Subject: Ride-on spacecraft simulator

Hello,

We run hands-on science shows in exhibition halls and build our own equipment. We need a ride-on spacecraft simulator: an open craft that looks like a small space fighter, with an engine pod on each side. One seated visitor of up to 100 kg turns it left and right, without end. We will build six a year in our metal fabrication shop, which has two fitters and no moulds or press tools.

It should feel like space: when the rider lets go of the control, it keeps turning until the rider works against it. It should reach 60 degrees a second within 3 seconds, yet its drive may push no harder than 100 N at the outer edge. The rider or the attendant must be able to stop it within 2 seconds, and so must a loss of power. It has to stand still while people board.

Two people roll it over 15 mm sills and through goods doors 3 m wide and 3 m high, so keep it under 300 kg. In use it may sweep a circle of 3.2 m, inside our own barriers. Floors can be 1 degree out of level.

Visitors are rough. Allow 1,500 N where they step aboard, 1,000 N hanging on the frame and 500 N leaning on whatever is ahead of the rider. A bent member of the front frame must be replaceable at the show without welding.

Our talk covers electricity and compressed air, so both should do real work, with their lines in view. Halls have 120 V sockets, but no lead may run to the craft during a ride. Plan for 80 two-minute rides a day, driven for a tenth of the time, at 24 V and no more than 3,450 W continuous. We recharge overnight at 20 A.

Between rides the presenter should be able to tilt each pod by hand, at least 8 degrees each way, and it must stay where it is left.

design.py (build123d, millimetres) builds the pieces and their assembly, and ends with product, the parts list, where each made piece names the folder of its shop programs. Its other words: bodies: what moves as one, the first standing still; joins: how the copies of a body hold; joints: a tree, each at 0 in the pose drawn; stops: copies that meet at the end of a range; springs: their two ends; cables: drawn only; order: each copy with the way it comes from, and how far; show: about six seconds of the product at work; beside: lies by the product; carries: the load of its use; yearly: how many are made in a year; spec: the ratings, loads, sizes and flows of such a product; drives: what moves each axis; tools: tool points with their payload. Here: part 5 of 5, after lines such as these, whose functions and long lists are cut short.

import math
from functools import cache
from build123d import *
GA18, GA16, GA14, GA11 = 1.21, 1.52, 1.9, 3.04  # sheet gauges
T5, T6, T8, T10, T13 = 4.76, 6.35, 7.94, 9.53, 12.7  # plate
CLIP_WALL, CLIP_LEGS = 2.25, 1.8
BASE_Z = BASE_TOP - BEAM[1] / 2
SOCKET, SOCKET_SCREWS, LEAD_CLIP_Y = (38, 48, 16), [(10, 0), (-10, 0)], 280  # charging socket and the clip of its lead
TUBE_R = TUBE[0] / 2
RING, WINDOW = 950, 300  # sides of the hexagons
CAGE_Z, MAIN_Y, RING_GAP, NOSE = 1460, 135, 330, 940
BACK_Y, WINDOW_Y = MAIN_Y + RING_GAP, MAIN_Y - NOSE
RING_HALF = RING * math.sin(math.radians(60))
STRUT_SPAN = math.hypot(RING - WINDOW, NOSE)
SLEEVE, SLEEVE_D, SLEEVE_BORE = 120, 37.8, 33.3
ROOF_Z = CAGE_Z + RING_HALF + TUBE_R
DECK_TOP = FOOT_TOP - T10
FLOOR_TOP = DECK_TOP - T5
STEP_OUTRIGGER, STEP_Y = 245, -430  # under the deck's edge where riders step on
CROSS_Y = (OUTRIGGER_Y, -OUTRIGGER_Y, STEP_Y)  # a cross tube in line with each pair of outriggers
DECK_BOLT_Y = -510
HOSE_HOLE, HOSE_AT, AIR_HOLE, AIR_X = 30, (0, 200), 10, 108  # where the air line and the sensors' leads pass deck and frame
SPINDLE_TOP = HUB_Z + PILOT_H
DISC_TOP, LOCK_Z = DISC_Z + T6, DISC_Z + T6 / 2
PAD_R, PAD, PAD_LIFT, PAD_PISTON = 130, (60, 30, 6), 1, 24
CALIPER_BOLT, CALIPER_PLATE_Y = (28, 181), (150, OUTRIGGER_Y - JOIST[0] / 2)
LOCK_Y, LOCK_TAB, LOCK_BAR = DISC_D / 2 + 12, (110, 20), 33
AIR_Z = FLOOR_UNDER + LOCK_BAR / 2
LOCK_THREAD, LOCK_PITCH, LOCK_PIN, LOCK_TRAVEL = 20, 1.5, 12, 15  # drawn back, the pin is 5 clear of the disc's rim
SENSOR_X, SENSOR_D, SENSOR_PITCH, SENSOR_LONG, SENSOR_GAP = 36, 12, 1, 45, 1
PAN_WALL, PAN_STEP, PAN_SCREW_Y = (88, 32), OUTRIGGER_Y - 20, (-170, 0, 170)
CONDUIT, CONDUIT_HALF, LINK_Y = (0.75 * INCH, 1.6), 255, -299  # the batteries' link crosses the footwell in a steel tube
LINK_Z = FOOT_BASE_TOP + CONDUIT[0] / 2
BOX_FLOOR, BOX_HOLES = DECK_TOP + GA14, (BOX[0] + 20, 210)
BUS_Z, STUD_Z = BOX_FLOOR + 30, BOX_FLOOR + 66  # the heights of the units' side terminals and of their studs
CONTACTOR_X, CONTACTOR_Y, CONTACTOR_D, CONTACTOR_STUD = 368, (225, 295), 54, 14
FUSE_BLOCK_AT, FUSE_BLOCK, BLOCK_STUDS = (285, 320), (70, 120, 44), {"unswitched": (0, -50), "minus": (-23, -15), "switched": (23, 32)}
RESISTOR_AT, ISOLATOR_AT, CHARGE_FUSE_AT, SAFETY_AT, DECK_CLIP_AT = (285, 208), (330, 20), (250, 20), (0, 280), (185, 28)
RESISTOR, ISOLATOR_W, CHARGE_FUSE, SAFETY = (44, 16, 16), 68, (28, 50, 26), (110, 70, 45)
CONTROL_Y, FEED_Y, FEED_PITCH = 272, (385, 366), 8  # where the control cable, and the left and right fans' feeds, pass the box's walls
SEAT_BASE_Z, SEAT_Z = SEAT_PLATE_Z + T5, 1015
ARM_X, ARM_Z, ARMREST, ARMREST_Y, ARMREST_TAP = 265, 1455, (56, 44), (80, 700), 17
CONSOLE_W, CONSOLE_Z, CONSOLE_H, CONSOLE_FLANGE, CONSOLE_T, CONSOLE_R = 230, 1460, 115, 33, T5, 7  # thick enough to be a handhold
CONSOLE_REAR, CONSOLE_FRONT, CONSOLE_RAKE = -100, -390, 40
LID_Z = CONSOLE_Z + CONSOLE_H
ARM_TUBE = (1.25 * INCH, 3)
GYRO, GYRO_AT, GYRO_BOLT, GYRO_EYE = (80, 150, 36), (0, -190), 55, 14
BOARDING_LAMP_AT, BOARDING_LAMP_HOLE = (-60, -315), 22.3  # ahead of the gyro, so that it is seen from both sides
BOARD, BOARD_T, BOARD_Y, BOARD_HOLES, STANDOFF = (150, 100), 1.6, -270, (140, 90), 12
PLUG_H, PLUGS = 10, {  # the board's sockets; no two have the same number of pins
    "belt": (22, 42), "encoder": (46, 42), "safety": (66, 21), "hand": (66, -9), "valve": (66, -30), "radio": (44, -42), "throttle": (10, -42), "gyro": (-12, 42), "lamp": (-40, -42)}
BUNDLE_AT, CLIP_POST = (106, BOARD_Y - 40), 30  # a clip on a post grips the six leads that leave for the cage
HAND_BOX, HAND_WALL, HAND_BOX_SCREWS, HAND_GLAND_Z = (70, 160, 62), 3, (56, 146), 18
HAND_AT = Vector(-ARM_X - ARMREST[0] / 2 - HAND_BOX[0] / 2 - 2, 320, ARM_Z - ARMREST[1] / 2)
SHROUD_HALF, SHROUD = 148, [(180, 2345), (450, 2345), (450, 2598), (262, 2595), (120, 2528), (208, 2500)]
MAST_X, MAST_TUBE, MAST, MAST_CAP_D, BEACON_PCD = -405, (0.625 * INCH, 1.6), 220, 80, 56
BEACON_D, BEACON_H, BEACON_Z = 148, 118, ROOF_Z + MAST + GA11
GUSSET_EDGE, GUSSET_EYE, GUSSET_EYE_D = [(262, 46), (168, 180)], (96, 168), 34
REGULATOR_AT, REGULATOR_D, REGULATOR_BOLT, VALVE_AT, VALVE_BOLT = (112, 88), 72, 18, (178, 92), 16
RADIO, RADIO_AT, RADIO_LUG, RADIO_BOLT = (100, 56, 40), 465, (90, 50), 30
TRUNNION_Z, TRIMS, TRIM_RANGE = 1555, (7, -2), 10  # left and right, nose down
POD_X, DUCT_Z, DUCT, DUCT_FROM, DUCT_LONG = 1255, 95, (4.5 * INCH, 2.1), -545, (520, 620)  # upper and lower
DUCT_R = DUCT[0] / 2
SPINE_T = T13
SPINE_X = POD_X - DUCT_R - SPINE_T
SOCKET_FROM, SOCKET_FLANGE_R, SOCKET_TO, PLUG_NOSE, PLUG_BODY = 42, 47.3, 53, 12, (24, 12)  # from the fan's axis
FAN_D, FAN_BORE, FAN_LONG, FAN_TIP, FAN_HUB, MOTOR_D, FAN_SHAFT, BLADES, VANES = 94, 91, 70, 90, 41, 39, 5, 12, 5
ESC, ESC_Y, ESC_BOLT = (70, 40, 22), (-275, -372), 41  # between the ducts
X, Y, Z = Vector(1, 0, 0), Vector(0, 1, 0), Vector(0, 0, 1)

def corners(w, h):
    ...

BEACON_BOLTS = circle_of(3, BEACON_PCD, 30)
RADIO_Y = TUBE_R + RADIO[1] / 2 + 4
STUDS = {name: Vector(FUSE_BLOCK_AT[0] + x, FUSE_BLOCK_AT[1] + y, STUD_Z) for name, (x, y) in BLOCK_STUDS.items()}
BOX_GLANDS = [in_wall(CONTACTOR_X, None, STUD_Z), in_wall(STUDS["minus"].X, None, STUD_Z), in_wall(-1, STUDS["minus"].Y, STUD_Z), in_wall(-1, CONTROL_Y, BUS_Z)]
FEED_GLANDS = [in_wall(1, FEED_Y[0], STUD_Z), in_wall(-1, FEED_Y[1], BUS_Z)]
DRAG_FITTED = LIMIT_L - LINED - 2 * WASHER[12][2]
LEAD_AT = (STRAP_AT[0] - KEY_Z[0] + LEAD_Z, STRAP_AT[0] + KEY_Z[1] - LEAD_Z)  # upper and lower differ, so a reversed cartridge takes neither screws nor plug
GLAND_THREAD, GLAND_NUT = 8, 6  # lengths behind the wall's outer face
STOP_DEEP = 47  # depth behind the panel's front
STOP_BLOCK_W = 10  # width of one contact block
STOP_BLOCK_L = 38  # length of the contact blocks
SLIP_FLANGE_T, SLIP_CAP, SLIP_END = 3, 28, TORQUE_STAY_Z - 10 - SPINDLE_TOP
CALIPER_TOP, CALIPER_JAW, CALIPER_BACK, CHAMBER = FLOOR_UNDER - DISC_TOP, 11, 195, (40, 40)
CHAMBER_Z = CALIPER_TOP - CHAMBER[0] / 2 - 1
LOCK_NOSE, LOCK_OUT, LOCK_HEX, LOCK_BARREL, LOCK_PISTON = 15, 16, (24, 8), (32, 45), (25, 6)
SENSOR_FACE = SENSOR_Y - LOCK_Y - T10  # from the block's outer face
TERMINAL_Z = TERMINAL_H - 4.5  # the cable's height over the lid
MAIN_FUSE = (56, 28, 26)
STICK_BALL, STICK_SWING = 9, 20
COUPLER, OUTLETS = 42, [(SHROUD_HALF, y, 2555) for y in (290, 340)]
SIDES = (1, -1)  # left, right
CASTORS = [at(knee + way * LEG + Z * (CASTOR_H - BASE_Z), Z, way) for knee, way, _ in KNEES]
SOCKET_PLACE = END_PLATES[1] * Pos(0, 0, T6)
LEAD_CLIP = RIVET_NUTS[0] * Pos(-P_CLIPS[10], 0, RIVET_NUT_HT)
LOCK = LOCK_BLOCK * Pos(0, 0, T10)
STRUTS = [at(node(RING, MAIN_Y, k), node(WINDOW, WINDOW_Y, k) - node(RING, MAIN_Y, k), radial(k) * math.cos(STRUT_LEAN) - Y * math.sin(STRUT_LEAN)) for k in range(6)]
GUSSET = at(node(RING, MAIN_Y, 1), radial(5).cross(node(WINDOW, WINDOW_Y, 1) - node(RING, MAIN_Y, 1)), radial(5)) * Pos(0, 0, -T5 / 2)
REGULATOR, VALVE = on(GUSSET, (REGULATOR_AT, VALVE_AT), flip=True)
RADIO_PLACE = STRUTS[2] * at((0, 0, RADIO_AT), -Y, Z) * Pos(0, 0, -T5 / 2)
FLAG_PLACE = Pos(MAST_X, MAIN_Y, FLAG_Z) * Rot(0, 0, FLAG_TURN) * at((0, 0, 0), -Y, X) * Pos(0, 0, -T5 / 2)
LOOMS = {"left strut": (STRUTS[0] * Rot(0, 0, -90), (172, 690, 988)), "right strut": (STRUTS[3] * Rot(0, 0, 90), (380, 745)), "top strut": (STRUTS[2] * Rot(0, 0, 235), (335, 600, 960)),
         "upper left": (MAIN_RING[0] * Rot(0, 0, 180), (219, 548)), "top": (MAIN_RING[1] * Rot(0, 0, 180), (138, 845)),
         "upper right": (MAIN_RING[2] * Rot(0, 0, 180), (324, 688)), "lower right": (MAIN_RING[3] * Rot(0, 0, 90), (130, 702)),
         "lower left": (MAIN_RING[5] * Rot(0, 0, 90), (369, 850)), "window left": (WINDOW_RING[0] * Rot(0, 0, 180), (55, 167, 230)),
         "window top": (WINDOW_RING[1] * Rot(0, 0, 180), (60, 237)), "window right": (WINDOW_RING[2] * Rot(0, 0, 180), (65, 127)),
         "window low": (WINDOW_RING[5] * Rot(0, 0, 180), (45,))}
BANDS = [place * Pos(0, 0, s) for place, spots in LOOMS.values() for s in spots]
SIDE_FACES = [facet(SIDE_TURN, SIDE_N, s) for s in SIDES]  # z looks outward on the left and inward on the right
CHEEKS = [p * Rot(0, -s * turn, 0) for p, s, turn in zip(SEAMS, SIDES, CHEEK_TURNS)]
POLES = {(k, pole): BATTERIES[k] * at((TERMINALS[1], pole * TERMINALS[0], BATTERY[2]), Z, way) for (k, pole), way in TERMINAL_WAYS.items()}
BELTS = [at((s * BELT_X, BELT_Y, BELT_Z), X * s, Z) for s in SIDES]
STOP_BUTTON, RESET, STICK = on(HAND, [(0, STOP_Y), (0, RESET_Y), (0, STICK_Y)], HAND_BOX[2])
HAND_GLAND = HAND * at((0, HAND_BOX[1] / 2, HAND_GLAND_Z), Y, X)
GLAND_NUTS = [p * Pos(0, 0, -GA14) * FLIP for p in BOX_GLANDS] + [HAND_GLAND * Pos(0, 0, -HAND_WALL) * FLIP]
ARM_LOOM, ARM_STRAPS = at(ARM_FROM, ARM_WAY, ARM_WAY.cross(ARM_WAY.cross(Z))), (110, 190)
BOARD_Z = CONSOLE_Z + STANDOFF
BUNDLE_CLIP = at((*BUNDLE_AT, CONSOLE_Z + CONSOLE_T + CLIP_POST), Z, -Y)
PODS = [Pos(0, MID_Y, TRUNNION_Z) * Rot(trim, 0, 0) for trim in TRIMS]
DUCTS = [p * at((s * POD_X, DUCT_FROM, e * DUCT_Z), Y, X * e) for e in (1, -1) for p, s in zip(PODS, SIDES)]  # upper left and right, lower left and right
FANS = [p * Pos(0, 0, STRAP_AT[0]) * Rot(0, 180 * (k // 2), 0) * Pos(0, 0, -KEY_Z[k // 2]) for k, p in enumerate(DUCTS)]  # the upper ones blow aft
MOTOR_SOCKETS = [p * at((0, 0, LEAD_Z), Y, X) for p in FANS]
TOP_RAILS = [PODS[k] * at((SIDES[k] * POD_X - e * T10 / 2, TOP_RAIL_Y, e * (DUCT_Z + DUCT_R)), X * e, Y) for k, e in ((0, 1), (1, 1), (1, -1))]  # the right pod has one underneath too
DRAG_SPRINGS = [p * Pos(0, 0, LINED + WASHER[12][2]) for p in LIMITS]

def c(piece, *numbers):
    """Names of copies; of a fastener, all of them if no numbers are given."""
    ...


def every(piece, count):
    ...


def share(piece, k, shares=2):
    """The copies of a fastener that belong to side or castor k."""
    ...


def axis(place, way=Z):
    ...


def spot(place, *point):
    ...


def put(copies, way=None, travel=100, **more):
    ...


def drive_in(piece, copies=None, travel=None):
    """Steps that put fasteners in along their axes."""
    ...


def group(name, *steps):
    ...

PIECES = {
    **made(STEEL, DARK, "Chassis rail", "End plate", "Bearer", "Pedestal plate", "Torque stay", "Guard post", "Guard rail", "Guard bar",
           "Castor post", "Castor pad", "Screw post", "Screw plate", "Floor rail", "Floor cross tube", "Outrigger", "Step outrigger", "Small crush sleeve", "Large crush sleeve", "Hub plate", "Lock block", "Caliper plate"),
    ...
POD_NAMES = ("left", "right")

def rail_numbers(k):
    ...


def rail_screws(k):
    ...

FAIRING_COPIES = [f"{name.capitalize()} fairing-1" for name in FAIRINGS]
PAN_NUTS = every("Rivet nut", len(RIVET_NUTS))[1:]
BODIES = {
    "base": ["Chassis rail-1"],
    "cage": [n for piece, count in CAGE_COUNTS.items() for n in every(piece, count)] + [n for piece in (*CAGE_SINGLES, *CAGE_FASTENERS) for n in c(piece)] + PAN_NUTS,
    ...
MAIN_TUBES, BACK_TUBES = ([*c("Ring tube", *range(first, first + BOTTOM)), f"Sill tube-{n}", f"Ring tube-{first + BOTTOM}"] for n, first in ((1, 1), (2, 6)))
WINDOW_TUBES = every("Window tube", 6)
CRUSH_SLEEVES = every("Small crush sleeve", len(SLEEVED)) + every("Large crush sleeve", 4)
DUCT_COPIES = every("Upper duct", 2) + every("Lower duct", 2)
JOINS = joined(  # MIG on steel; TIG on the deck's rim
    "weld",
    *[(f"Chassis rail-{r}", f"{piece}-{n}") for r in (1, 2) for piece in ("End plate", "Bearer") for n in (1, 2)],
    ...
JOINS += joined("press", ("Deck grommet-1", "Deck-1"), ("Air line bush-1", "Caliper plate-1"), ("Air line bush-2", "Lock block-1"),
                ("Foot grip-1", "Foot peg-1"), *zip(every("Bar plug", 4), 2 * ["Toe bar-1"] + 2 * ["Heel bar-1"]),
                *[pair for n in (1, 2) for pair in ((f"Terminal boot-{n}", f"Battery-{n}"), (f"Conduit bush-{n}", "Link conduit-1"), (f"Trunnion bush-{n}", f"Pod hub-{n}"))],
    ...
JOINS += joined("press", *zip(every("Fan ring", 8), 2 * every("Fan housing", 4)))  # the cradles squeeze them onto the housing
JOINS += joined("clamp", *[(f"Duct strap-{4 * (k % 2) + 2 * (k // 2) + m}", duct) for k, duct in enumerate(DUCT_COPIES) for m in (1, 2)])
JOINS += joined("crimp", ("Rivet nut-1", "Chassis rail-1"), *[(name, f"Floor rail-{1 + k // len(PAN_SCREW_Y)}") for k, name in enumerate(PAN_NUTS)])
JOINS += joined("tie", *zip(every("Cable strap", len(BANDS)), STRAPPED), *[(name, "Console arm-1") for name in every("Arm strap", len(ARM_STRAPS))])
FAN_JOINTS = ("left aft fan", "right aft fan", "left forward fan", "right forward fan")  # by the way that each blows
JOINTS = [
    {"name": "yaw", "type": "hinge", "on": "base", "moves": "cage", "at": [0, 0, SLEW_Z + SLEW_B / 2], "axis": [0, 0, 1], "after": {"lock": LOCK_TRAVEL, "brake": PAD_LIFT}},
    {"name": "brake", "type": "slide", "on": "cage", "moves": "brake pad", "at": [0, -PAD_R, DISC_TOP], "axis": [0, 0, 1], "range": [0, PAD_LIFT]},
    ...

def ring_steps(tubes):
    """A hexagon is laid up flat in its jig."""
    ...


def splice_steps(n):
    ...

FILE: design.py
def nose_steps():
    """The struts are bolted to the window; the sleeves at the ring lie back in their stubs while the nose is offered up, and are then drawn across the seams."""
    ways = [Vector(axis(p)) for p in STRUTS]
    struts = [f"Strut-{n}" if n != 3 else "@top strut" for n in range(1, 7)]
    return [group("window frame", *ring_steps(WINDOW_TUBES), put(every("Window stub", 6), Y, 40)),
            group("top strut", put("Strut-3"), put("Radio lug-1", axis(RADIO_PLACE, Y), 30)),
            group("nose", put("@window frame"), *[step for k, way in enumerate(ways) for step in (put(f"Splice sleeve-{k + 7}", -way, SLEEVE), put(struts[k], -way, SLEEVE), *splice_steps(k + 7))]),
            *[put(f"Splice sleeve-{k + 1}", way, SLEEVE) for k, way in enumerate(ways)],
            put("@nose", -Y, 100, aside={f"Splice sleeve-{k + 1}": [round(v, 3) for v in way * -(SLEEVE / 2 + 1)] for k, way in enumerate(ways)}),
            *[step for n in range(1, 7) for step in splice_steps(n)]]


def cartridge_steps(k):
    n, out, flow = k + 1, Vector(axis(FANS[k], X)), Vector(axis(FANS[k]))
    return [group(f"fan {n}", put([f"Fan {part}-{n}" for part in ("housing", "motor", "rotor")]), put(f"Fan ring-{n}", -flow, 60), put(f"Fan ring-{n + 4}", flow, 80)),
            group(f"cartridge {n}", put(f"Fan cradle-{n + 4}"), put(f"@fan {n}", out, 120), put(c("Fan grille", n, n + 4) + [f"Motor socket-{n}"], out, 120), put(f"Fan cradle-{n}", out, 120),
                  *drive_in("Cradle screw", share("Cradle screw", k, 4), 40))]


def duct_steps(k):
    """A fan is changed from the front, behind its plug, the lip and four tapping screws."""
    n, along = k + 1, Vector(axis(DUCTS[k]))
    return [put(f"@cartridge {n}", -along, 400), put(f"Duct lip-{n}", -along, 60), put(f"Duct lip-{n + 4}", along, 60), *drive_in("Duct screw", share("Duct screw", k, 4)),
            put(f"Motor plug-{n}", axis(MOTOR_SOCKETS[k]), PLUG_NOSE + 3)]


def pod_steps(k):
    n, out = k + 1, X * SIDES[k]
    near, far = share("Drag washer", k)
    return [*cartridge_steps(k), *cartridge_steps(k + 2), group(f"hub {n}", put(f"Pod hub-{n}"), put(f"Trunnion bush-{n}", out, 40)),
            group(f"pod {n}", put(f"Pod spine-{n}"), put(f"@hub {n}", out, 40), *drive_in("Hub screw", share("Hub screw", k)), *drive_in("Spine screw", share("Spine screw", k)),
                  put(c("Speed controller", n, n + 2), out, 40), *drive_in("Controller screw", share("Controller screw", k)),
                  put([DUCT_COPIES[k], DUCT_COPIES[k + 2]], out, 60), put(c("Duct strap", *range(4 * k + 1, 4 * k + 5)), out, 130), *drive_in("Strap screw", share("Strap screw", k), DUCT[0] + 20),
                  *[put(f"Top rail-{m}", axis(TOP_RAILS[m - 1], Y), 30) for m in rail_numbers(k)], *drive_in("Rail screw", rail_screws(k)), *duct_steps(k), *duct_steps(k + 2)),
            put(f"@pod {n}", out, 80), put(f"Trunnion washer-{n}", out, 100), *drive_in("Trunnion screw", share("Trunnion screw", k)),
            put([f"Clamp lining-{n}", f"Drag lining-{n}"], Z, 70), put([f"Clamp lining-{n + 2}", f"Drag lining-{n + 2}"], -out, 30),
            group(f"drag {n}", put(f"Limit screw-{n}"), put(far, out, 80), put(f"Drag spring-{n}", out, 80), put(near, out, 40)), put(f"@drag {n}", -out, 40),
            put(f"Lever washer-{n}", -out, 30), put([f"Lever stud-{n}", f"Lever handle-{n}"], -out, 50)]


def beam_steps(end, numbers, way):
    return [group(f"{end} crank", put(f"{end} beam-1"), put(every(f"{end} leg", 2), Z, 100), put(c("Castor post", *numbers), -Z, 100), put(c("Castor pad", *numbers), -Z, 30),
                  put(c("Screw post", *numbers), Z, 300), put(c("Screw plate", *numbers), -Z, 30)),
            put(f"@{end} crank", way, 100), put(c("U-bolt", *numbers), way, 100)]


def castor_nut_steps(k):
    """The nuts come in from the side, between plate and fork."""
    nuts = share("Castor nut", k, 4)
    return [{"put": pair, "path": [[0, 0, -17], axis(CASTORS[k], X * 100 * e)]} for pair, e in ((nuts[:2], 1), (nuts[2:], -1))]


def gland_steps(piece, places, first=1):
    return [step for n, p in enumerate(places, first) for step in (put(f"{piece}-{n}", axis(p), 15), put(f"{piece} nut-{n}", axis(p, -Z), 10))]


def tub_steps(k):
    n, side, out, cheek_out = k + 1, POD_NAMES[k].capitalize(), Vector(axis(SIDE_FACES[k])) * SIDES[k], Vector(axis(CHEEKS[k])) * SIDES[k]
    rib = [put("Cheek rib-1", -cheek_out, 30), *drive_in("Rib screw"), *drive_in("Rib nut", travel=14)] if k == 0 else []
    return [group(f"{side} tray", put(f"{side} tray-1"), *drive_in("Side plate nut", share("Side plate nut", k))), put(f"@{side} tray", Z, 30),
            group(f"{side} flank", put(f"Side plate-{n}"), put(f"{side} seam strip-1", -out, 30), put(f"{side} cheek-1", cheek_out, 200),
                  *drive_in("Seam screw", share("Seam screw", k)), *drive_in("Seam nut", share("Seam nut", k), 14), *rib),
            put(f"@{side} flank", out, 250), *drive_in("Side plate screw", share("Side plate screw", k)),
            {"put": [f"Battery-{n}"], "path": [list(Z * 290), list(out * 300)]}, put(c("Battery clamp", 2 * n - 1, 2 * n), Z, 60),
            *drive_in("Terminal nut", c("Terminal nut", n)), put([f"Terminal boot-{n}", f"Main fuse-{n}"], Z, 25)]


ORDER = [
    # the base; the pedestal's recess and threads and the torque stay's slot are cut once the chassis is welded
    group("chassis", put("End plate-1"), put(every("Chassis rail", 2), Y, 50), put("End plate-2", Y, 50), put(every("Bearer", 2), Z, 50), put("Torque stay-1", Z, 30), put("Pedestal plate-1", Z, 50),
          put(every("Guard post", 2), Z, 50), put("Guard bar-1", Z, 60), put(every("Guard rail", 2), Z, 50)),
    put("@chassis"), *beam_steps("Front", (1, 2), -Y), *beam_steps("Rear", (3, 4), Y), *drive_in("U-bolt nut"),
    *[put([f"Castor {part}-{n}" for part in ("plate", "fork", "hub", "tyre")], -Z, 30) for n in range(1, 5)], *drive_in("Castor screw"),
    *[step for k in range(4) for step in castor_nut_steps(k)], put(every("Screw foot", 4), -Z, 90),
    put("Charging socket-1", -Y, 30), *drive_in("Socket screw"), put("Rivet nut-1", -Z, 20), put("Lead clip-1", -Z, 20), *drive_in("Lead clip screw"),
    # the yaw bearing, all from above
    put(["Bearing outer ring-1", "Bearing inner ring-1"], Z, 30), put(every("Brake disc", 2), Z, 30), *drive_in("Housing screw"), put("Spindle-1", Z, 30),
    # floor frame, brake, lock and deck
    group("floor frame", put("Hub plate-1"), put(every("Floor cross tube", len(CROSS_Y)) + ["Lock block-1"], Z, 60), put("Caliper plate-1", -Z, 30), put("Floor rail-1", X, 40), put("Floor rail-2", -X, 40),
          put(every("Outrigger", 4) + every("Step outrigger", 2), Z, 60), put(CRUSH_SLEEVES, Z, 60)),
    put("@floor frame", Z, 100), *drive_in("Spindle screw"), put(["Slip ring stator-1", "Slip ring rotor-1"], Z, 160), *drive_in("Slip ring screw"),
    put(["Caliper body-1", "Caliper pad-1"], -Y, 450), *drive_in("Caliper screw"), put(["Lock body-1", "Lock pin-1"], Y, 100), put(every("Speed sensor", 2), Y, 60), *drive_in("Sensor nut", travel=30),
    put(PAN_NUTS[:len(PAN_SCREW_Y)], X, 20), put(PAN_NUTS[len(PAN_SCREW_Y):], -X, 20), put("Air line bush-1", Z, 15), put("Air line bush-2", Y, 15),
    group("deck", put("Deck-1"), put("Deck rim-1", -Z, 30)), put("@deck", Z, 60), *drive_in("Deck screw"), *drive_in("Deck nut"), put("Deck grommet-1", Z, 15),
    group("foot frame", put("Foot base-1"), put(every("Toe leg", 3) + every("Heel post", 2) + ["Link conduit-1"], Z, 30), put(["Toe bar-1", "Heel bar-1"], Z, 40), put("Foot peg-1", Z, 30),
          put("Grab hoop-1", Z, 30)),
    put("@foot frame", Z, 30), *drive_in("Foot frame screw"), *drive_in("Foot frame nut"), put("Foot grip-1", Z, 70),
    put(c("Bar plug", 1, 3) + ["Conduit bush-2"], -X, 20), put(c("Bar plug", 2, 4) + ["Conduit bush-1"], X, 20),
    put(["Isolator body-1", "Isolator knob-1"], Z, 30), put(["Charge fuse-1", "Safety controller-1", "Bundle clip-2"], Z, 30), *drive_in("Power screw"), *drive_in("Deck clip screw"),
    # the cage; its stubs and the window's are welded in one jig, and both frames are painted before they are spliced
    group("main ring", *ring_steps(MAIN_TUBES)), group("back ring", *ring_steps(BACK_TUBES)),
    group("cage", put("@back ring"), put(every("Ring spacer", 6), -Y, 40), put("@main ring", -Y, 40), put(every("Ring stub", 6), -Y, 40),
          put(every("Cage foot", 2), -Z, 30), put(every("Seat leg", 4), Z, 30), put("Seat plate-1", Z, 30), put(["Roof shelf-1", "Mast-1"], Z, 30), put("Mast cap-1", Z, 30),
          put("Flag lug-1", axis(FLAG_PLACE, -X), 30), put("Gusset-1", axis(GUSSET, -Z), 40), put(every("Trunnion web", 4), Z, 30), put(every("Trunnion", 2), Z, 40),
          *[put(f"{piece}-{k + 1}", X * s, 60) for piece in ("Pod stay", "Quadrant") for k, s in enumerate(SIDES)]),
    {"put": ["@cage"], "path": [[0, 0, 130], [0, 100, 0], [0, 0, 500]]},
    *[{"put": c("Cage screw", *pair), "path": [[0, 0, 85], [0, 200 * e, 0]]} for pair, e in (((1, 3), 1), ((2, 4), -1))], *drive_in("Cage nut"),
    put("Guard pan-1", X, 200), put("Guard pan-2", -X, 200), *drive_in("Pan screw"),
    # the power box
    group("power box", put("Power box-1"), *drive_in("Box nut"), *gland_steps("Cable gland", BOX_GLANDS), *gland_steps("Feed gland", FEED_GLANDS)),
    put("@power box", Z, 60), put(every("Contactor", 2) + ["Fuse block-1", "Precharge resistor-1"], Z, 110), *drive_in("Unit screw"), put("Power box lid-1", Z, 30), *drive_in("Box screw"),
    # nose and tub
    *nose_steps(), *tub_steps(0), *tub_steps(1), *drive_in("Tray screw"), *drive_in("Tray nut"),
    # seat, hand box and console
    {"put": ["Seat-1", "Seat base-1"], "path": [[0, 0, 10], [0, 1000, 0]]}, *drive_in("Seat screw"), put("Belt buckle-1", X, 30), put("Belt reel-1", -X, 30), *drive_in("Belt screw"),
    group("hand box", put("Hand box-1"), put(["Stop body-1", "Stop head-1"], Z, 40), put("Stop nut-1", -Z, 70), put("Stop contacts-1", -Z, 70), put("Reset button-1", Z, 30), put("Reset nut-1", -Z, 70),
          put(["Joystick body-1", "Joystick lever-1"], Z, 40), put("Joystick nut-1", -Z, 70), *gland_steps("Cable gland", [HAND_GLAND], len(GLAND_NUTS)),
          put("Hand box plate-1", -Z, 20), *drive_in("Hand box screw")),
    {"put": ["@hand box"], "path": [[0, 0, -10], [-500, 0, 0]]}, *drive_in("Hand plate screw"),
    group("arm", put("Console arm-1"), put("Armrest tab-1", Y, 30), put("Console tab-1", -Y, 30)),
    group("console", put("Console-1"), put(c("Board standoff"), -Z, 15), put("@arm", Y, 30), *drive_in("Console screw"), put("Control board-1", Z, 120), *drive_in("Board screw"),
          put("Clip post-1", X, 30), put("Bundle clip-1", X, 30), *drive_in("Post screw")),
    put("@console", -Y, 30), *drive_in("Armrest screw"),
    group("lid", put("Console lid-1"), put("Rate gyro-1", Z, 20), *drive_in("Gyro screw"), put("Boarding lamp-1", Z, 40), put("Boarding lamp nut-1", -Z, 40)), put("@lid", Z, 30), *drive_in("Lid screw"),
    *[{"put": c("Lid nut", *pair), "path": [[0, 0, -10], [0, 40 * e, 0]]} for pair, e in (((1, 3), 1), ((2, 4), -1))],
    # the pods
    *pod_steps(0), *pod_steps(1), put("Trim handle-1", -X, 30), *drive_in("Handle screw"),
    put(every("Fairing standoff", 2), X, 130), put("Fairing carrier-1", X, 30), *drive_in("Carrier screw"), put(FAIRING_COPIES, X, 30), *drive_in("Fairing screw"),
    # the roof
    put([f"Compressor {part}-1" for part in ("tank", "shroud", "fittings", "cord wrap")], Z, 60), *drive_in("Compressor screw", travel=80),
    put("Flag plate-1", axis(FLAG_PLACE), 90), *drive_in("Flag screw"), put(["Beacon drum-1", "Beacon lamps-1"], Z, 30),
    *[{"put": [name], "path": [[0, 0, -14], [6 * x, 6 * y, 0]]} for name, (x, y) in zip(c("Beacon screw"), BEACON_BOLTS)],
    put(["Air regulator-1", "Brake valve-1"], axis(REGULATOR), 40), *drive_in("Regulator screw"), *drive_in("Valve screw"),
    put("Radio receiver-1", axis(RADIO_PLACE), 30), *drive_in("Radio screw"), put("Radio transmitter-1", Z, 50), put("Boarding step-1", Z, 50),
    put(every("Cable strap", len(BANDS)) + every("Arm strap", len(ARM_STRAPS)), in_place="wound")]


# The crimped lugs and keyed plugs at the cables' ends are left undrawn

LANES = [(TUBE_R + 3.4, a) for a in (-23, -7.7, 7.7, 23)] + [(TUBE_R + 9, 0)]  # under a strap: radius and angle
MAIN_D, FEED_D, CHARGE_D, CHARGE_CORD_D = 12, 6.3, 7.5, 10  # fine-stranded: 35 mm2 and 10 mm2 for 150 C, 6 mm2 sheathed, 2 x 4 mm2
CONTROL_D, HAND_D, THROTTLE_D, LEAD, TAIL, MAINS_D, AIR_D, HOSE_D = 9, 7, 5.5, 4.5, 3, 8, 4, 8  # 12 x 0.5 mm2, 9 x 0.25 mm2, signals, the compressor's own cord, air
SEAT_LEADS = {"belt": (LEAD, 33), "hand": (HAND_D, 12), "safety": (CONTROL_D, -12.5), "encoder": (LEAD, -33)}  # size, and angle under the arm's straps
ARM_LANES = [(ARM_TUBE[0] / 2 + d / 2 + 0.2, a) for d, a in SEAT_LEADS.values()]
RED, BLACK_LEAD, BLUE = "#b3202c plastic", "black rubber", "#2aa7c9 plastic"
COIL_R, COIL_TURNS, COIL_AT, COIL_WAY = 38, 17, (365, 205), Vector(0.3, 0.95).normalized()
COIL_LINE = [(-5, 2305), (60, 2368), (135, 2305), (100, 2190), (55, 2080), (50, 1885)]  # along its way, and height


def point(place, *local):
    return (place * Pos(*local)).position


def lane(loom, k, *stations):
    """Points of a cable that lies along a tube."""
    place, (r, a) = (ARM_LOOM, ARM_LANES[k]) if loom == "arm" else (LOOMS[loom][0], LANES[k])
    return [point(place * Rot(0, 0, a), r, 0, s) for s in stations]


def knots(points, radius):
    """Places and headings along a line whose corners are rounded, each as widely as there is room for, up to the radius."""
    points = [Vector(p) for p in points]
    legs = [b - a for a, b in zip(points, points[1:])]
    ways = [leg.normalized() for leg in legs]
    tans = [0] + [math.tan(math.radians(a.get_angle(b)) / 2) for a, b in zip(ways, ways[1:])] + [0]
    fits = [leg.length / (a + b + 1e-6) for leg, a, b in zip(legs, tans, tans[1:])]
    found = [(points[0], ways[0])]
    for k in range(1, len(legs)):
        r, before, after = min(radius, fits[k - 1], fits[k]), ways[k - 1], ways[k]
        crown = [(points[k] + (after - before).normalized() * r * (math.hypot(1, tans[k]) - 1), (before + after).normalized())] if tans[k] > 0.45 else []
        found += [(points[k] - before * r * tans[k], before), *crown, (points[k] + after * r * tans[k], after)]
    found.append((points[-1], ways[-1]))
    return [knot for knot, following in zip(found, found[1:]) if (following[0] - knot[0]).length > 2] + found[-1:]


def cable(d, finish, *points, body="cage", radius=0, path=None):
    """What lies further out than 45 short of the pods' spines goes with the pods."""
    def carrier(p):
        return body if abs(p.X) < SPINE_X - 45 else f"{POD_NAMES[p.X < 0]} pod"
    return {"d": d, "finish": finish, "through": [[carrier(p), [round(v, 2) for v in p], [round(v, 4) for v in way]] for p, way in path or knots(points, radius or 6 * d)]}


def plug(name, rise=30, along=0):
    x, y = PLUGS[name]
    return [Vector(x + along, BOARD_Y + y, BOARD_Z + BOARD_T + PLUG_H + h) for h in (0, rise)]


def bundled(name, k, along=0):
    """From its socket through the console's clip, in place k of six."""
    r, a = 8 - THROTTLE_D / 2, math.radians(60 * k)
    y, z = BUNDLE_AT[1] + r * math.cos(a), point(BUNDLE_CLIP, 0, 0, 8 + CLIP_WALL).Z + r * math.sin(a)
    socket = plug(name, along=along)[0]
    return [socket, Vector(socket.X, socket.Y, z), Vector(BUNDLE_AT[0] - 14, y, z), Vector(BUNDLE_AT[0] + 55, y, z)]


def terminal(k, pole, run):
    """From a battery's stud, level, out of its boot or its fuse; pole is 1 for plus."""
    return [point(POLES[k, pole], x, 0, TERMINAL_Z) for x in (MAIN_FUSE[0] - MAIN_FUSE[1] / 2 if pole > 0 else 7.5, run)]


def dropped(points, z):
    return points + [Vector(points[-1].X, points[-1].Y, z)]


def through(place, outside, inside, x=0, y=0):
    """Straight through a gland, from so far outside its wall."""
    return [point(place, x, y, z) for z in (outside, -inside)]


def controller_end(n, y):
    """Under the spine, and up into speed controller n."""
    side, low, x = SIDES[n % 2], -ESC[1] / 2, SPINE_X + SPINE_T + ESC[2] - 8
    return [point(PODS[n % 2], side * (x - back), ESC_Y[n // 2] + y, z) for back, z in ((75, low - 28), (0, low - 28), (0, low))]


def fan_feed(n, pole):
    side, k = SIDES[n % 2], 2 * (n // 2) + pole
    outer, inner = through(FEED_GLANDS[n % 2], 75 if side > 0 else 640, 22, *corners(FEED_PITCH, FEED_PITCH)[k])
    start = Vector(FUSE_BLOCK_AT[0] + side * FUSE_BLOCK[0] / 2, inner.Y - FEED_Y[n % 2] + FEED_Y[1], inner.Z - FEED_GLANDS[n % 2].position.Z + BUS_Z)
    if side > 0:
        way = [start, start + X * 14, inner, outer, *lane("lower left", k, 130, 885)]
    else:
        way = [start, outer, (-450, 295 + 7 * k, BUS_Z + 55), *lane("lower right", k, RING - 130, RING - 885)]
    return cable(FEED_D, (RED, BLACK_LEAD)[pole] if k == 0 else BLACK_LEAD, *way, (side * 1010, 175 + 7 * k, 1425 - 4 * k), *controller_end(n, 10 - 10 * pole))


def motor_leads(n):
    """Three single leads from the speed controller to the plug, and three from the socket to the motor."""
    side, e, face = SIDES[n % 2], (1, -1)[n // 2], SPINE_X + SPINE_T + ESC[2]
    y, leads = DUCT_FROM + LEAD_AT[n // 2], []
    for step in (-FEED_D, 0, FEED_D):
        path = [(side * face, min(y, ESC_Y[n // 2] + ESC[0] / 2 - 12) + step, e * 3), (side * POD_X, y + step, e * 3), (side * POD_X, y + step, e * (DUCT_Z - DUCT_R - PLUG_BODY[1]))]
        leads += [cable(FEED_D, BLACK_LEAD, *[point(PODS[n % 2], p) for p in path]), cable(FEED_D, BLACK_LEAD, *[point(MOTOR_SOCKETS[n], 0, step, r) for r in (SOCKET_FROM, MOTOR_D / 2)])]
    return leads


def throttle_lead(n):
    side, k = SIDES[n % 2], n // 2
    out = bundled("throttle", (0, 1, 3, 2)[n], THROTTLE_D * (n - 1.5))
    if side > 0:
        sag = [p - Z * drop for p, drop in zip(lane("left strut", k + 2, 450, 290), (105, 85))]
        way = [(440, -480, 1415), *lane("left strut", k + 2, 735, 655), *sag, *lane("left strut", k + 2, 200, 150), (840, 80 + 6 * k, 1425), (880, 175 + 6 * k, 1510), (960, 215 + 6 * k, 1510), (1060, 150, 1445 + 6 * k)]
    else:
        way = [(520, -300, 1420), *lane("left strut", k, 610, 740), (440, -520, 1410 - 6 * k), (-60, -515, 1285 - 6 * k), (-430, -560, 1410 - 6 * k), *lane("right strut", k + 1, 790, 90), (-990, 110, 1425 - 6 * k)]
    return cable(THROTTLE_D, RED, *out, *way, *controller_end(n, -15), radius=150)


def seat_lead(name, *start):
    """Up beside the seat, forward under the left armrest, and along the arm into the console."""
    k, d = list(SEAT_LEADS).index(name), SEAT_LEADS[name][0]
    x, y, under, wide = ARM_X - 13 + 8.5 * k, 690 + 8.5 * k, HAND_AT.Z - d / 2 - 1, CONSOLE_W / 2 + 22 + 9 * k
    socket = plug(name, 30 + 7 * k)
    return cable(d, BLACK_LEAD, *start, (ARM_X + 14, y, 1150), (ARM_X + 14, y - 20, 1405), (x, ARMREST_Y[1] - 220, under), (x, ARMREST_Y[0] + 110, under),
                 (x, ARMREST_Y[0] + 30, under - 26), (x, ARMREST_Y[0] - 22, under - 26), *lane("arm", k, 205, 80),
                 (wide, CONSOLE_REAR, 1470), (wide, socket[1].Y, socket[1].Z), *socket[::-1])


def under_seat(k):
    return [(ARM_X - 40, 510 + 8.5 * k, 760), (ARM_X + 14, 690 + 8.5 * k, 960)]


def sensor_lead(s):
    end, x = LOCK_Y + T10 + SENSOR_FACE + SENSOR_LONG, 2 * SENSOR_X
    return cable(AIR_D, BLACK_LEAD, (s * SENSOR_X, end, LOCK_Z), (s * SENSOR_X, end + 20, LOCK_Z), (s * x, end + 20, LOCK_Z), (s * x, end - 14, LOCK_Z), (s * x, end - 14, FLOOR_TOP - 18),
                 (s * 7, EYE_Y, FLOOR_TOP - 18), (s * 7, EYE_Y, SAFETY_Z), (s * 7, SAFETY_FRONT, SAFETY_Z))


def charging_lead(s, *onward):
    """From the slip ring's cap through the clip on the deck."""
    y, z = DECK_CLIP_AT[1] + s * 3.9, DECK_TOP + 8 + CLIP_WALL
    return cable(CHARGE_D, (RED, BLACK_LEAD)[s > 0], (10, s * 6, CAP_TOP), (10, s * 6, CAP_TOP + 45), (70, y, CAP_TOP + 45), (120, y, z), *[(x, y, z) if rest is None else (x, *rest) for x, rest in onward])


def coiled_hose():
    """Wound round a line that arches over and hangs; its tail climbs back to the regulator through the gusset's eye."""
    core = Edge.make_spline([Vector(*COIL_AT, z) + COIL_WAY * u for u, z in COIL_LINE])
    across_ = Z.cross(COIL_WAY)

    def wound(turn):
        t = max(0, min(1, 0.55 * turn / COIL_TURNS + 0.45 * (turn / COIL_TURNS) ** 2))
        return core @ t + (across_ * math.cos(turn * math.tau) + across_.cross(core % t) * math.sin(turn * math.tau)) * COIL_R

    coil = [(wound(k / 5), (wound(k / 5 + 0.01) - wound(k / 5 - 0.01)).normalized()) for k in range(1, 5 * COIL_TURNS)]
    outlet, (first, lead_in), (last, lead_out) = Vector(OUTLETS[0]) + X * COUPLER, coil[0], coil[-1]
    port = on_gusset((GUSSET_EYE[0] + 3, GUSSET_EYE[1], 14), (REGULATOR_AT[0], REGULATOR_AT[1] + REGULATOR_D / 2 + 3, 14))
    head = knots([outlet, outlet + X * 110, first - lead_in * 60, first], 60)
    turn = last + lead_out * 45
    tail = knots([last, turn, turn - Z * 85, turn + Vector(60, -85, -85), turn + Vector(45, -95, 130), point(GUSSET, GUSSET_EYE[0] - 8, GUSSET_EYE[1] + 12, 70), *port], 40)
    return cable(HOSE_D, BLUE, path=head[:-1] + coil + tail[1:])


def on_gusset(*points):
    """Points over the gusset's outer face."""
    return [point(GUSSET, x, y, -h) for x, y, h in points]


def on_radio(*points):
    return [point(RADIO_PLACE, x, RADIO_Y + y, T5 + z) for x, y, z in points]


(FX, FY), (IX, IY), (RX, RY), (GX, GY), (VX, VY), EYE_Y = FUSE_BLOCK_AT, ISOLATOR_AT, RESISTOR_AT, REGULATOR_AT, VALVE_AT, HOSE_AT[1]
FIRST_IN, FIRST_OUT, SECOND_IN, SECOND_OUT = [Vector(CONTACTOR_X, y + e * CONTACTOR_STUD, STUD_Z) for y in CONTACTOR_Y for e in (-1, 1)]

STUD_R, CAP_TOP, LOCK_TOP = 6, SPINDLE_TOP + SLIP_CAP, LOCK_Z + LOCK_BARREL[0] / 2
SAFETY_Z, SAFETY_FRONT, HAND_Z = DECK_TOP + 30, SAFETY_AT[1] - SAFETY[1] / 2, HAND_AT.Z + HAND_GLAND_Z
HAND_END = point(HAND_GLAND, 0, 0, -GLAND_THREAD - 2)
BEACON_PORT = Vector(MAST_X, MAIN_Y + BEACON_D / 2 - 18, BEACON_Z)

# Rails
#   25.6 V, 200 A, 35 mm2: two batteries in series, each behind a 200 A fuse on its plus stud; isolator; two contactors in series. Two fans at peak take 166 A.
#   25.6 V switched, 4 x 100 A: fuse block, a pair of 10 mm2 to each speed controller (120 A), three 10 mm2 to its motor; a fan takes 66 A, and 83 A at peak.
#   25.6 V, 5 A, ahead of the contactors: safety controller, and through it the control board. 5 V, 1 A from the board's regulator: microcontroller, encoder, gyro and joystick.
#   29 V, 20 A: charging socket, slip ring, 30 A fuse, and the batteries' side of the isolator, so that the ride is dead while it charges.
#   120 V: the compressor's own cord, plugged in between rides only; one fill works brake and lock a hundred times.
# Drivers and inputs
#   fans: speed controllers, by the motor leads; their throttles come from the board, by the red leads on one plug
#   contactors: an output each of the safety controller, by the control cable; it closes the second a second after the first, once the 10 ohm resistor across it has charged
#     the speed controllers, and it will not start again unless both mirror contacts have closed
#   brake valve and beacon: the safety controller's third output; the board switches the valve's return. The valve airs lock and caliper; the lock falls 3 s after the brake
#   boarding lamp: lit through the lock's own switch while the pin is fully home, by the safety lead and the board
#   safety controller's inputs: stop button and radio on two channels, belt switch, air pressure, lock drawn back, the board's heartbeat, and two speed sensors, which trip at 75 deg/s
#     or when the cage gathers speed with the brake on; each cuts the fans and closes the brake until the reset button is pressed
#   board's inputs: encoder, gyro and joystick, each by its own lead
CABLES = [
    # batteries and power box
    cable(MAIN_D, RED, *dropped(terminal(1, 1, 144), LINK_Z), *[(s * (CONDUIT_HALF + 34), LINK_Y, LINK_Z) for s in (-1, 1)], *dropped(terminal(0, -1, 144), LINK_Z)[::-1], radius=50),
    cable(MAIN_D, RED, *dropped(terminal(0, 1, 178), BUS_Z), (IX + ISOLATOR_W / 2, IY - 15, BUS_Z), radius=40),
    cable(MAIN_D, RED, (IX + 24, IY + ISOLATOR_W / 2, BUS_Z + 10), (IX + 24, IY + ISOLATOR_W / 2 + 14, BUS_Z + 10), (CONTACTOR_X, MAIN_Y - 12, STUD_Z), FIRST_IN - Y * STUD_R),
    cable(MAIN_D, RED, FIRST_OUT + Y * STUD_R, SECOND_IN - Y * STUD_R),
    cable(MAIN_D, RED, SECOND_OUT + Y * STUD_R, (CONTACTOR_X, STUDS["switched"].Y, STUD_Z), STUDS["switched"] + X * STUD_R),
    cable(MAIN_D, RED, FIRST_IN - X * STUD_R, (STUDS["unswitched"].X, FIRST_IN.Y, STUD_Z), STUDS["unswitched"] - Y * STUD_R),
    cable(MAIN_D, BLACK_LEAD, *dropped(terminal(1, -1, 178), BUS_Z), (-340, 0, BUS_Z), (-330, MAIN_Y - 30, STUD_Z), (-330, STUDS["minus"].Y, STUD_Z), STUDS["minus"] - X * STUD_R, radius=40),
    cable(TAIL, RED, (RX + 16, RY + RESISTOR[1] / 2, BOX_FLOOR + 10), (RX + 16, RY + 24, BOX_FLOOR + 10), (RX + 48, RY + 44, BUS_Z), (RX + 48, SECOND_IN.Y, STUD_Z), SECOND_IN - X * STUD_R),
    cable(TAIL, RED, (RX - 16, RY + RESISTOR[1] / 2, BOX_FLOOR + 10), (RX - 16, FY - FUSE_BLOCK[1] / 2, BOX_FLOOR + 10)),
    # safety controller: supply, coils and mirror contacts, by the fuse block's terminal strip; speed sensors, lock and air pressure
    cable(CONTROL_D, BLACK_LEAD, (SAFETY_AT[0] + SAFETY[0] / 2, CONTROL_Y, BUS_Z), (FX - FUSE_BLOCK[0] / 2, CONTROL_Y, BUS_Z)),
    cable(LEAD, BLACK_LEAD, (FX, FY - FUSE_BLOCK[1] / 2, BUS_Z + 6), (FX, CONTACTOR_Y[0], BUS_Z + 6), (CONTACTOR_X - CONTACTOR_D / 2, CONTACTOR_Y[0], BUS_Z + 6)),
    cable(LEAD, BLACK_LEAD, (FX + FUSE_BLOCK[0] / 2, CONTACTOR_Y[1], BUS_Z), (CONTACTOR_X - CONTACTOR_D / 2, CONTACTOR_Y[1], BUS_Z)),
    *[sensor_lead(s) for s in SIDES],
    cable(AIR_D, BLACK_LEAD, (0, EYE_Y + 6, LOCK_TOP), (0, EYE_Y + 6, SAFETY_Z), (0, SAFETY_FRONT, SAFETY_Z)),
    cable(LEAD, BLACK_LEAD, *on_gusset((GX - REGULATOR_D / 2, GY, 42), (GX - 75, GY, 42), (GX - 130, GY - 40, 42)), (400, MAIN_Y - 45, ROOF_Z - 75), *lane("top", 4, 110, RING - 50),
          *lane("upper right", 4, 30, RING - 100), (-870, MAIN_Y + 28, CAGE_Z), *lane("lower right", 4, 75, RING - 130), (-440, 240, BUS_Z + 60), (-400, SAFETY_AT[1], SAFETY_Z),
          (SAFETY_AT[0] - SAFETY[0] / 2, SAFETY_AT[1], SAFETY_Z)),
    # charging, on each side of the slip ring
    cable(CHARGE_CORD_D, BLACK_LEAD, *[point(SOCKET_PLACE, 0, -SOCKET[1] / 2 - h, SOCKET[2] / 2) for h in (0, 45)], *[point(LEAD_CLIP, 0, y, CHARGE_CORD_D / 2 + CLIP_WALL) for y in (-80, 80)],
          (0, 0, BASE_Z - 50), (0, 0, SPINDLE_TOP + SLIP_END), body="base"),
    charging_lead(-1, (CHARGE_FUSE_AT[0] - CHARGE_FUSE[0] / 2, None)),
    charging_lead(1, (222, None), (222, (70, DECK_TOP + 55)), (STUDS["minus"].X, (105, STUD_Z)), (STUDS["minus"].X, (STUDS["minus"].Y - STUD_R, STUD_Z))),
    cable(MAIN_D, RED, (CHARGE_FUSE_AT[0] + CHARGE_FUSE[0] / 2, IY, DECK_TOP + 16), (IX - ISOLATOR_W / 2, IY, DECK_TOP + 16)),
    # fans
    *[fan_feed(n, pole) for n in range(4) for pole in (0, 1)], *[lead for n in range(4) for lead in motor_leads(n)], *[throttle_lead(n) for n in range(4)],
    # to the console
    seat_lead("belt", point(BELTS[0] * Rot(0, 0, -20), 80, 0, 13), point(BELTS[0] * Rot(0, 0, -20), 35, 0, 25), (ARM_X + 14, 690, SEAT_Z)),
    seat_lead("hand", HAND_END, point(HAND_GLAND, 0, 0, 80), (-ARM_X - 30, 680, 1390), (-ARM_X - 20, 690, 962), (ARM_X + 14, 698, 962)),
    seat_lead("safety", (30, SAFETY_AT[1] + 15, DECK_TOP + SAFETY[2]), (30, SAFETY_AT[1] + 15, 730), (60, 490, 730), *under_seat(2)),
    seat_lead("encoder", (-10, 0, CAP_TOP), (-10, 0, 745), (-10, 300, 745), (50, 505, 745), *under_seat(3)),
    cable(3.5, BLACK_LEAD, *plug("gyro"), (*GYRO_AT, LID_Z - 30), (*GYRO_AT, LID_Z + GA11)),
    cable(TAIL, BLACK_LEAD, *plug("lamp"), (*BOARDING_LAMP_AT, LID_Z - 45), (*BOARDING_LAMP_AT, LID_Z + GA11 - 30)),
    # in the hand box
    *[cable(TAIL, BLACK_LEAD, HAND_END, HAND_END - Y * 10 + X * x / 2, point(STOP_BUTTON, x, 60, HAND_Z - STOP_BUTTON.position.Z), point(STOP_BUTTON, x, STOP_BLOCK_L / 2 - 5, 8 - STOP_DEEP))
      for x in (STOP_BLOCK_W / 2, -STOP_BLOCK_W / 2)],
    *[cable(TAIL, BLACK_LEAD, HAND_END, (unit.position.X, unit.position.Y, HAND_Z - 2), point(unit, 0, 0, -deep)) for unit, deep in ((RESET, 22), (STICK, 34))],
    # to the roof
    cable(LEAD, BLACK_LEAD, *bundled("valve", 5), (440, -490, 1405), *lane("left strut", 4, 735, 130), (860, 120, 1440), *lane("upper left", 2, 120, 590),
          *on_gusset((290, 70, 0), (250, VY, 40), (VX + 14, VY, 40))),
    cable(THROTTLE_D, BLACK_LEAD, *bundled("radio", 4), (380, -560, 1415), *lane("left strut", 4, 930, 1060), (255, WINDOW_Y + 20, CAGE_Z - 15), *lane("window left", 4, 25, 275),
          *lane("window top", 4, 35, 258), (-135, WINDOW_Y + 32, 1690), *lane("top strut", 2, 1050, 570), *on_radio((RADIO[0] / 2 + 20, -12, 20), (RADIO[0] / 2, -12, 20))),
    cable(LEAD, BLACK_LEAD, *on_radio((-RADIO[0] / 2, -12, 20), (-RADIO[0] / 2 - 20, -12, 20)), *lane("top strut", 2, 368, 110), (MAST_X - 10, MAIN_Y, CAGE_Z + RING_HALF - 50), (MAST_X, BEACON_PORT.Y - 10, CAGE_Z + RING_HALF - 30),
          (MAST_X, MAIN_Y + 14, ROOF_Z + 50), (MAST_X, MAIN_Y + 14, BEACON_Z - 110), BEACON_PORT - Z * 40, BEACON_PORT),
    cable(MAINS_D, BLACK_LEAD, (-SHROUD_HALF, 300, 2400), (-215, 300, 2400), (-215, 300, 2290), (-128, 300, 2230), (-82, 300, 1940)),
    # air: compressor, regulator, valve, lock, caliper
    coiled_hose(),
    cable(AIR_D, BLACK_LEAD, *on_gusset((GX, GY - REGULATOR_D / 2 - 3, 14), (GX, 30, 14), (VX, 30, 14), (VX, VY - 22, 10))),
    cable(AIR_D, BLACK_LEAD, *on_gusset((VX + 13, VY, 10), (250, VY, 12), (295, 62, 0)), *lane("upper left", 1, 590, 110), (870, MAIN_Y + 28, CAGE_Z), *lane("lower left", 4, 875, 130), (430, 180, BUS_Z + 90),
          (100, 260, BUS_Z + 90), (0, EYE_Y - 6, BUS_Z + 90), (0, EYE_Y - 6, LOCK_TOP)),
    cable(AIR_D, BLACK_LEAD, point(LOCK * Rot(0, 0, 45), 0, LOCK_BARREL[0] / 2, 22), (42, EYE_Y + 4, AIR_Z), (AIR_X, EYE_Y + 4, AIR_Z), (AIR_X, -CALIPER_BOLT[1], AIR_Z),
          (AIR_X, -CALIPER_BOLT[1], DISC_TOP + CHAMBER_Z), (AIR_X, -CALIPER_BACK - CHAMBER[1] / 2, DISC_TOP + CHAMBER_Z), (CHAMBER[0] / 2, -CALIPER_BACK - CHAMBER[1] / 2, DISC_TOP + CHAMBER_Z))]

product = {
    "name": "Ride-on spacecraft simulator",
    "yearly": 6,
    "pieces": PIECES,
    "bodies": BODIES,
    "joins": JOINS,
    "joints": JOINTS,
    "stops": [{"joint": f"{side} trim", "at": e * TRIM_RANGE - TRIMS[k], "between": [f"Limit screw-{k + 1}", f"Quadrant-{k + 1}"]} for k, side in enumerate(POD_NAMES) for e in (1, -1)],
    # Behind duct and grilles a fan gives 20 N, so a diagonal pair turns the cage with 50 N m and brings a rider to 60 deg/s in a little over 2 s.
    # The brake holds 137 N m and stops 75 deg/s in 1 s; the lock pin holds the cage for boarding. The ride is levelled on its screw feet within 0.25 deg.
    "drives": [*[{"joint": name, "by": [f"Fan motor-{n}", f"Fan rotor-{n}"], "rated": 0.4, "peak": 0.5, "speed": 198000} for n, name in enumerate(FAN_JOINTS, 1)],
               {"joint": "brake", "by": ["Caliper body-1", "Caliper pad-1"], "rated": 1500, "peak": 2000, "speed": 20},
               {"joint": "lock", "by": ["Lock body-1", "Lock pin-1"], "rated": 140, "peak": 180, "speed": 100}],
    "beside": ["Radio transmitter-1", "Boarding step-1"],
    "tools": [{"on": "Seat-1", "at": [0, 420, 1350], "payload_kg": 100}],
    "carries": [{"on": ["Seat-1"], "newtons": 1000}],
    "springs": [{"copy": f"Drag spring-{k + 1}", "from": [f"{side} pod", spot(DRAG_SPRINGS[k], 0, 0, 0)], "to": [f"{side} pod", spot(DRAG_SPRINGS[k], 0, 0, DRAG_FITTED)]} for k, side in enumerate(POD_NAMES)],
    "cables": CABLES,
    "order": ORDER,
    "show": [{"move": {"lock": LOCK_TRAVEL, "brake": PAD_LIFT, "left trim": -TRIMS[0], "right trim": -TRIMS[1]}, "seconds": 0.8},
             {"move": {"stick": STICK_SWING, "left aft fan": 720, "right forward fan": 720}, "seconds": 0.4},
             {"move": {"yaw": -200, "left aft fan": 7200, "right forward fan": 7200}, "seconds": 3.4},
             {"move": {"stick": -STICK_SWING, "right aft fan": 720, "left forward fan": 720}, "seconds": 0.4},
             {"move": {"yaw": 0, "right aft fan": 7200, "left forward fan": 7200}, "seconds": 3.4},
             {"move": {"stick": 0, "brake": 0, "lock": 0}, "seconds": 0.4}],
    "spec": {"grams": 264000, "volts": 24, "watts": 3450,
             "loads": [{"on": "Deck-1", "newtons": 1500, "way": [0, 0, -1], "at": [0, DECK_BOLT_Y, DECK_TOP]},  # a rider steps aboard, in the middle or to one side,
                       {"on": "Deck-1", "newtons": 1500, "way": [0, 0, -1], "at": [375, STEP_Y, DECK_TOP]},
                       {"on": "Strut-1", "newtons": 1000, "way": [0, 0, -1], "at": spot(STRUTS[0], 0, TUBE_R, STRUT_SPAN / 2)},  # hangs on a strut,
                       {"on": "Console lid-1", "newtons": 500, "way": [0, 0, -1], "at": [0, BOARD_Y - 20, LID_Z + GA11]}]}}  # and leans on the console
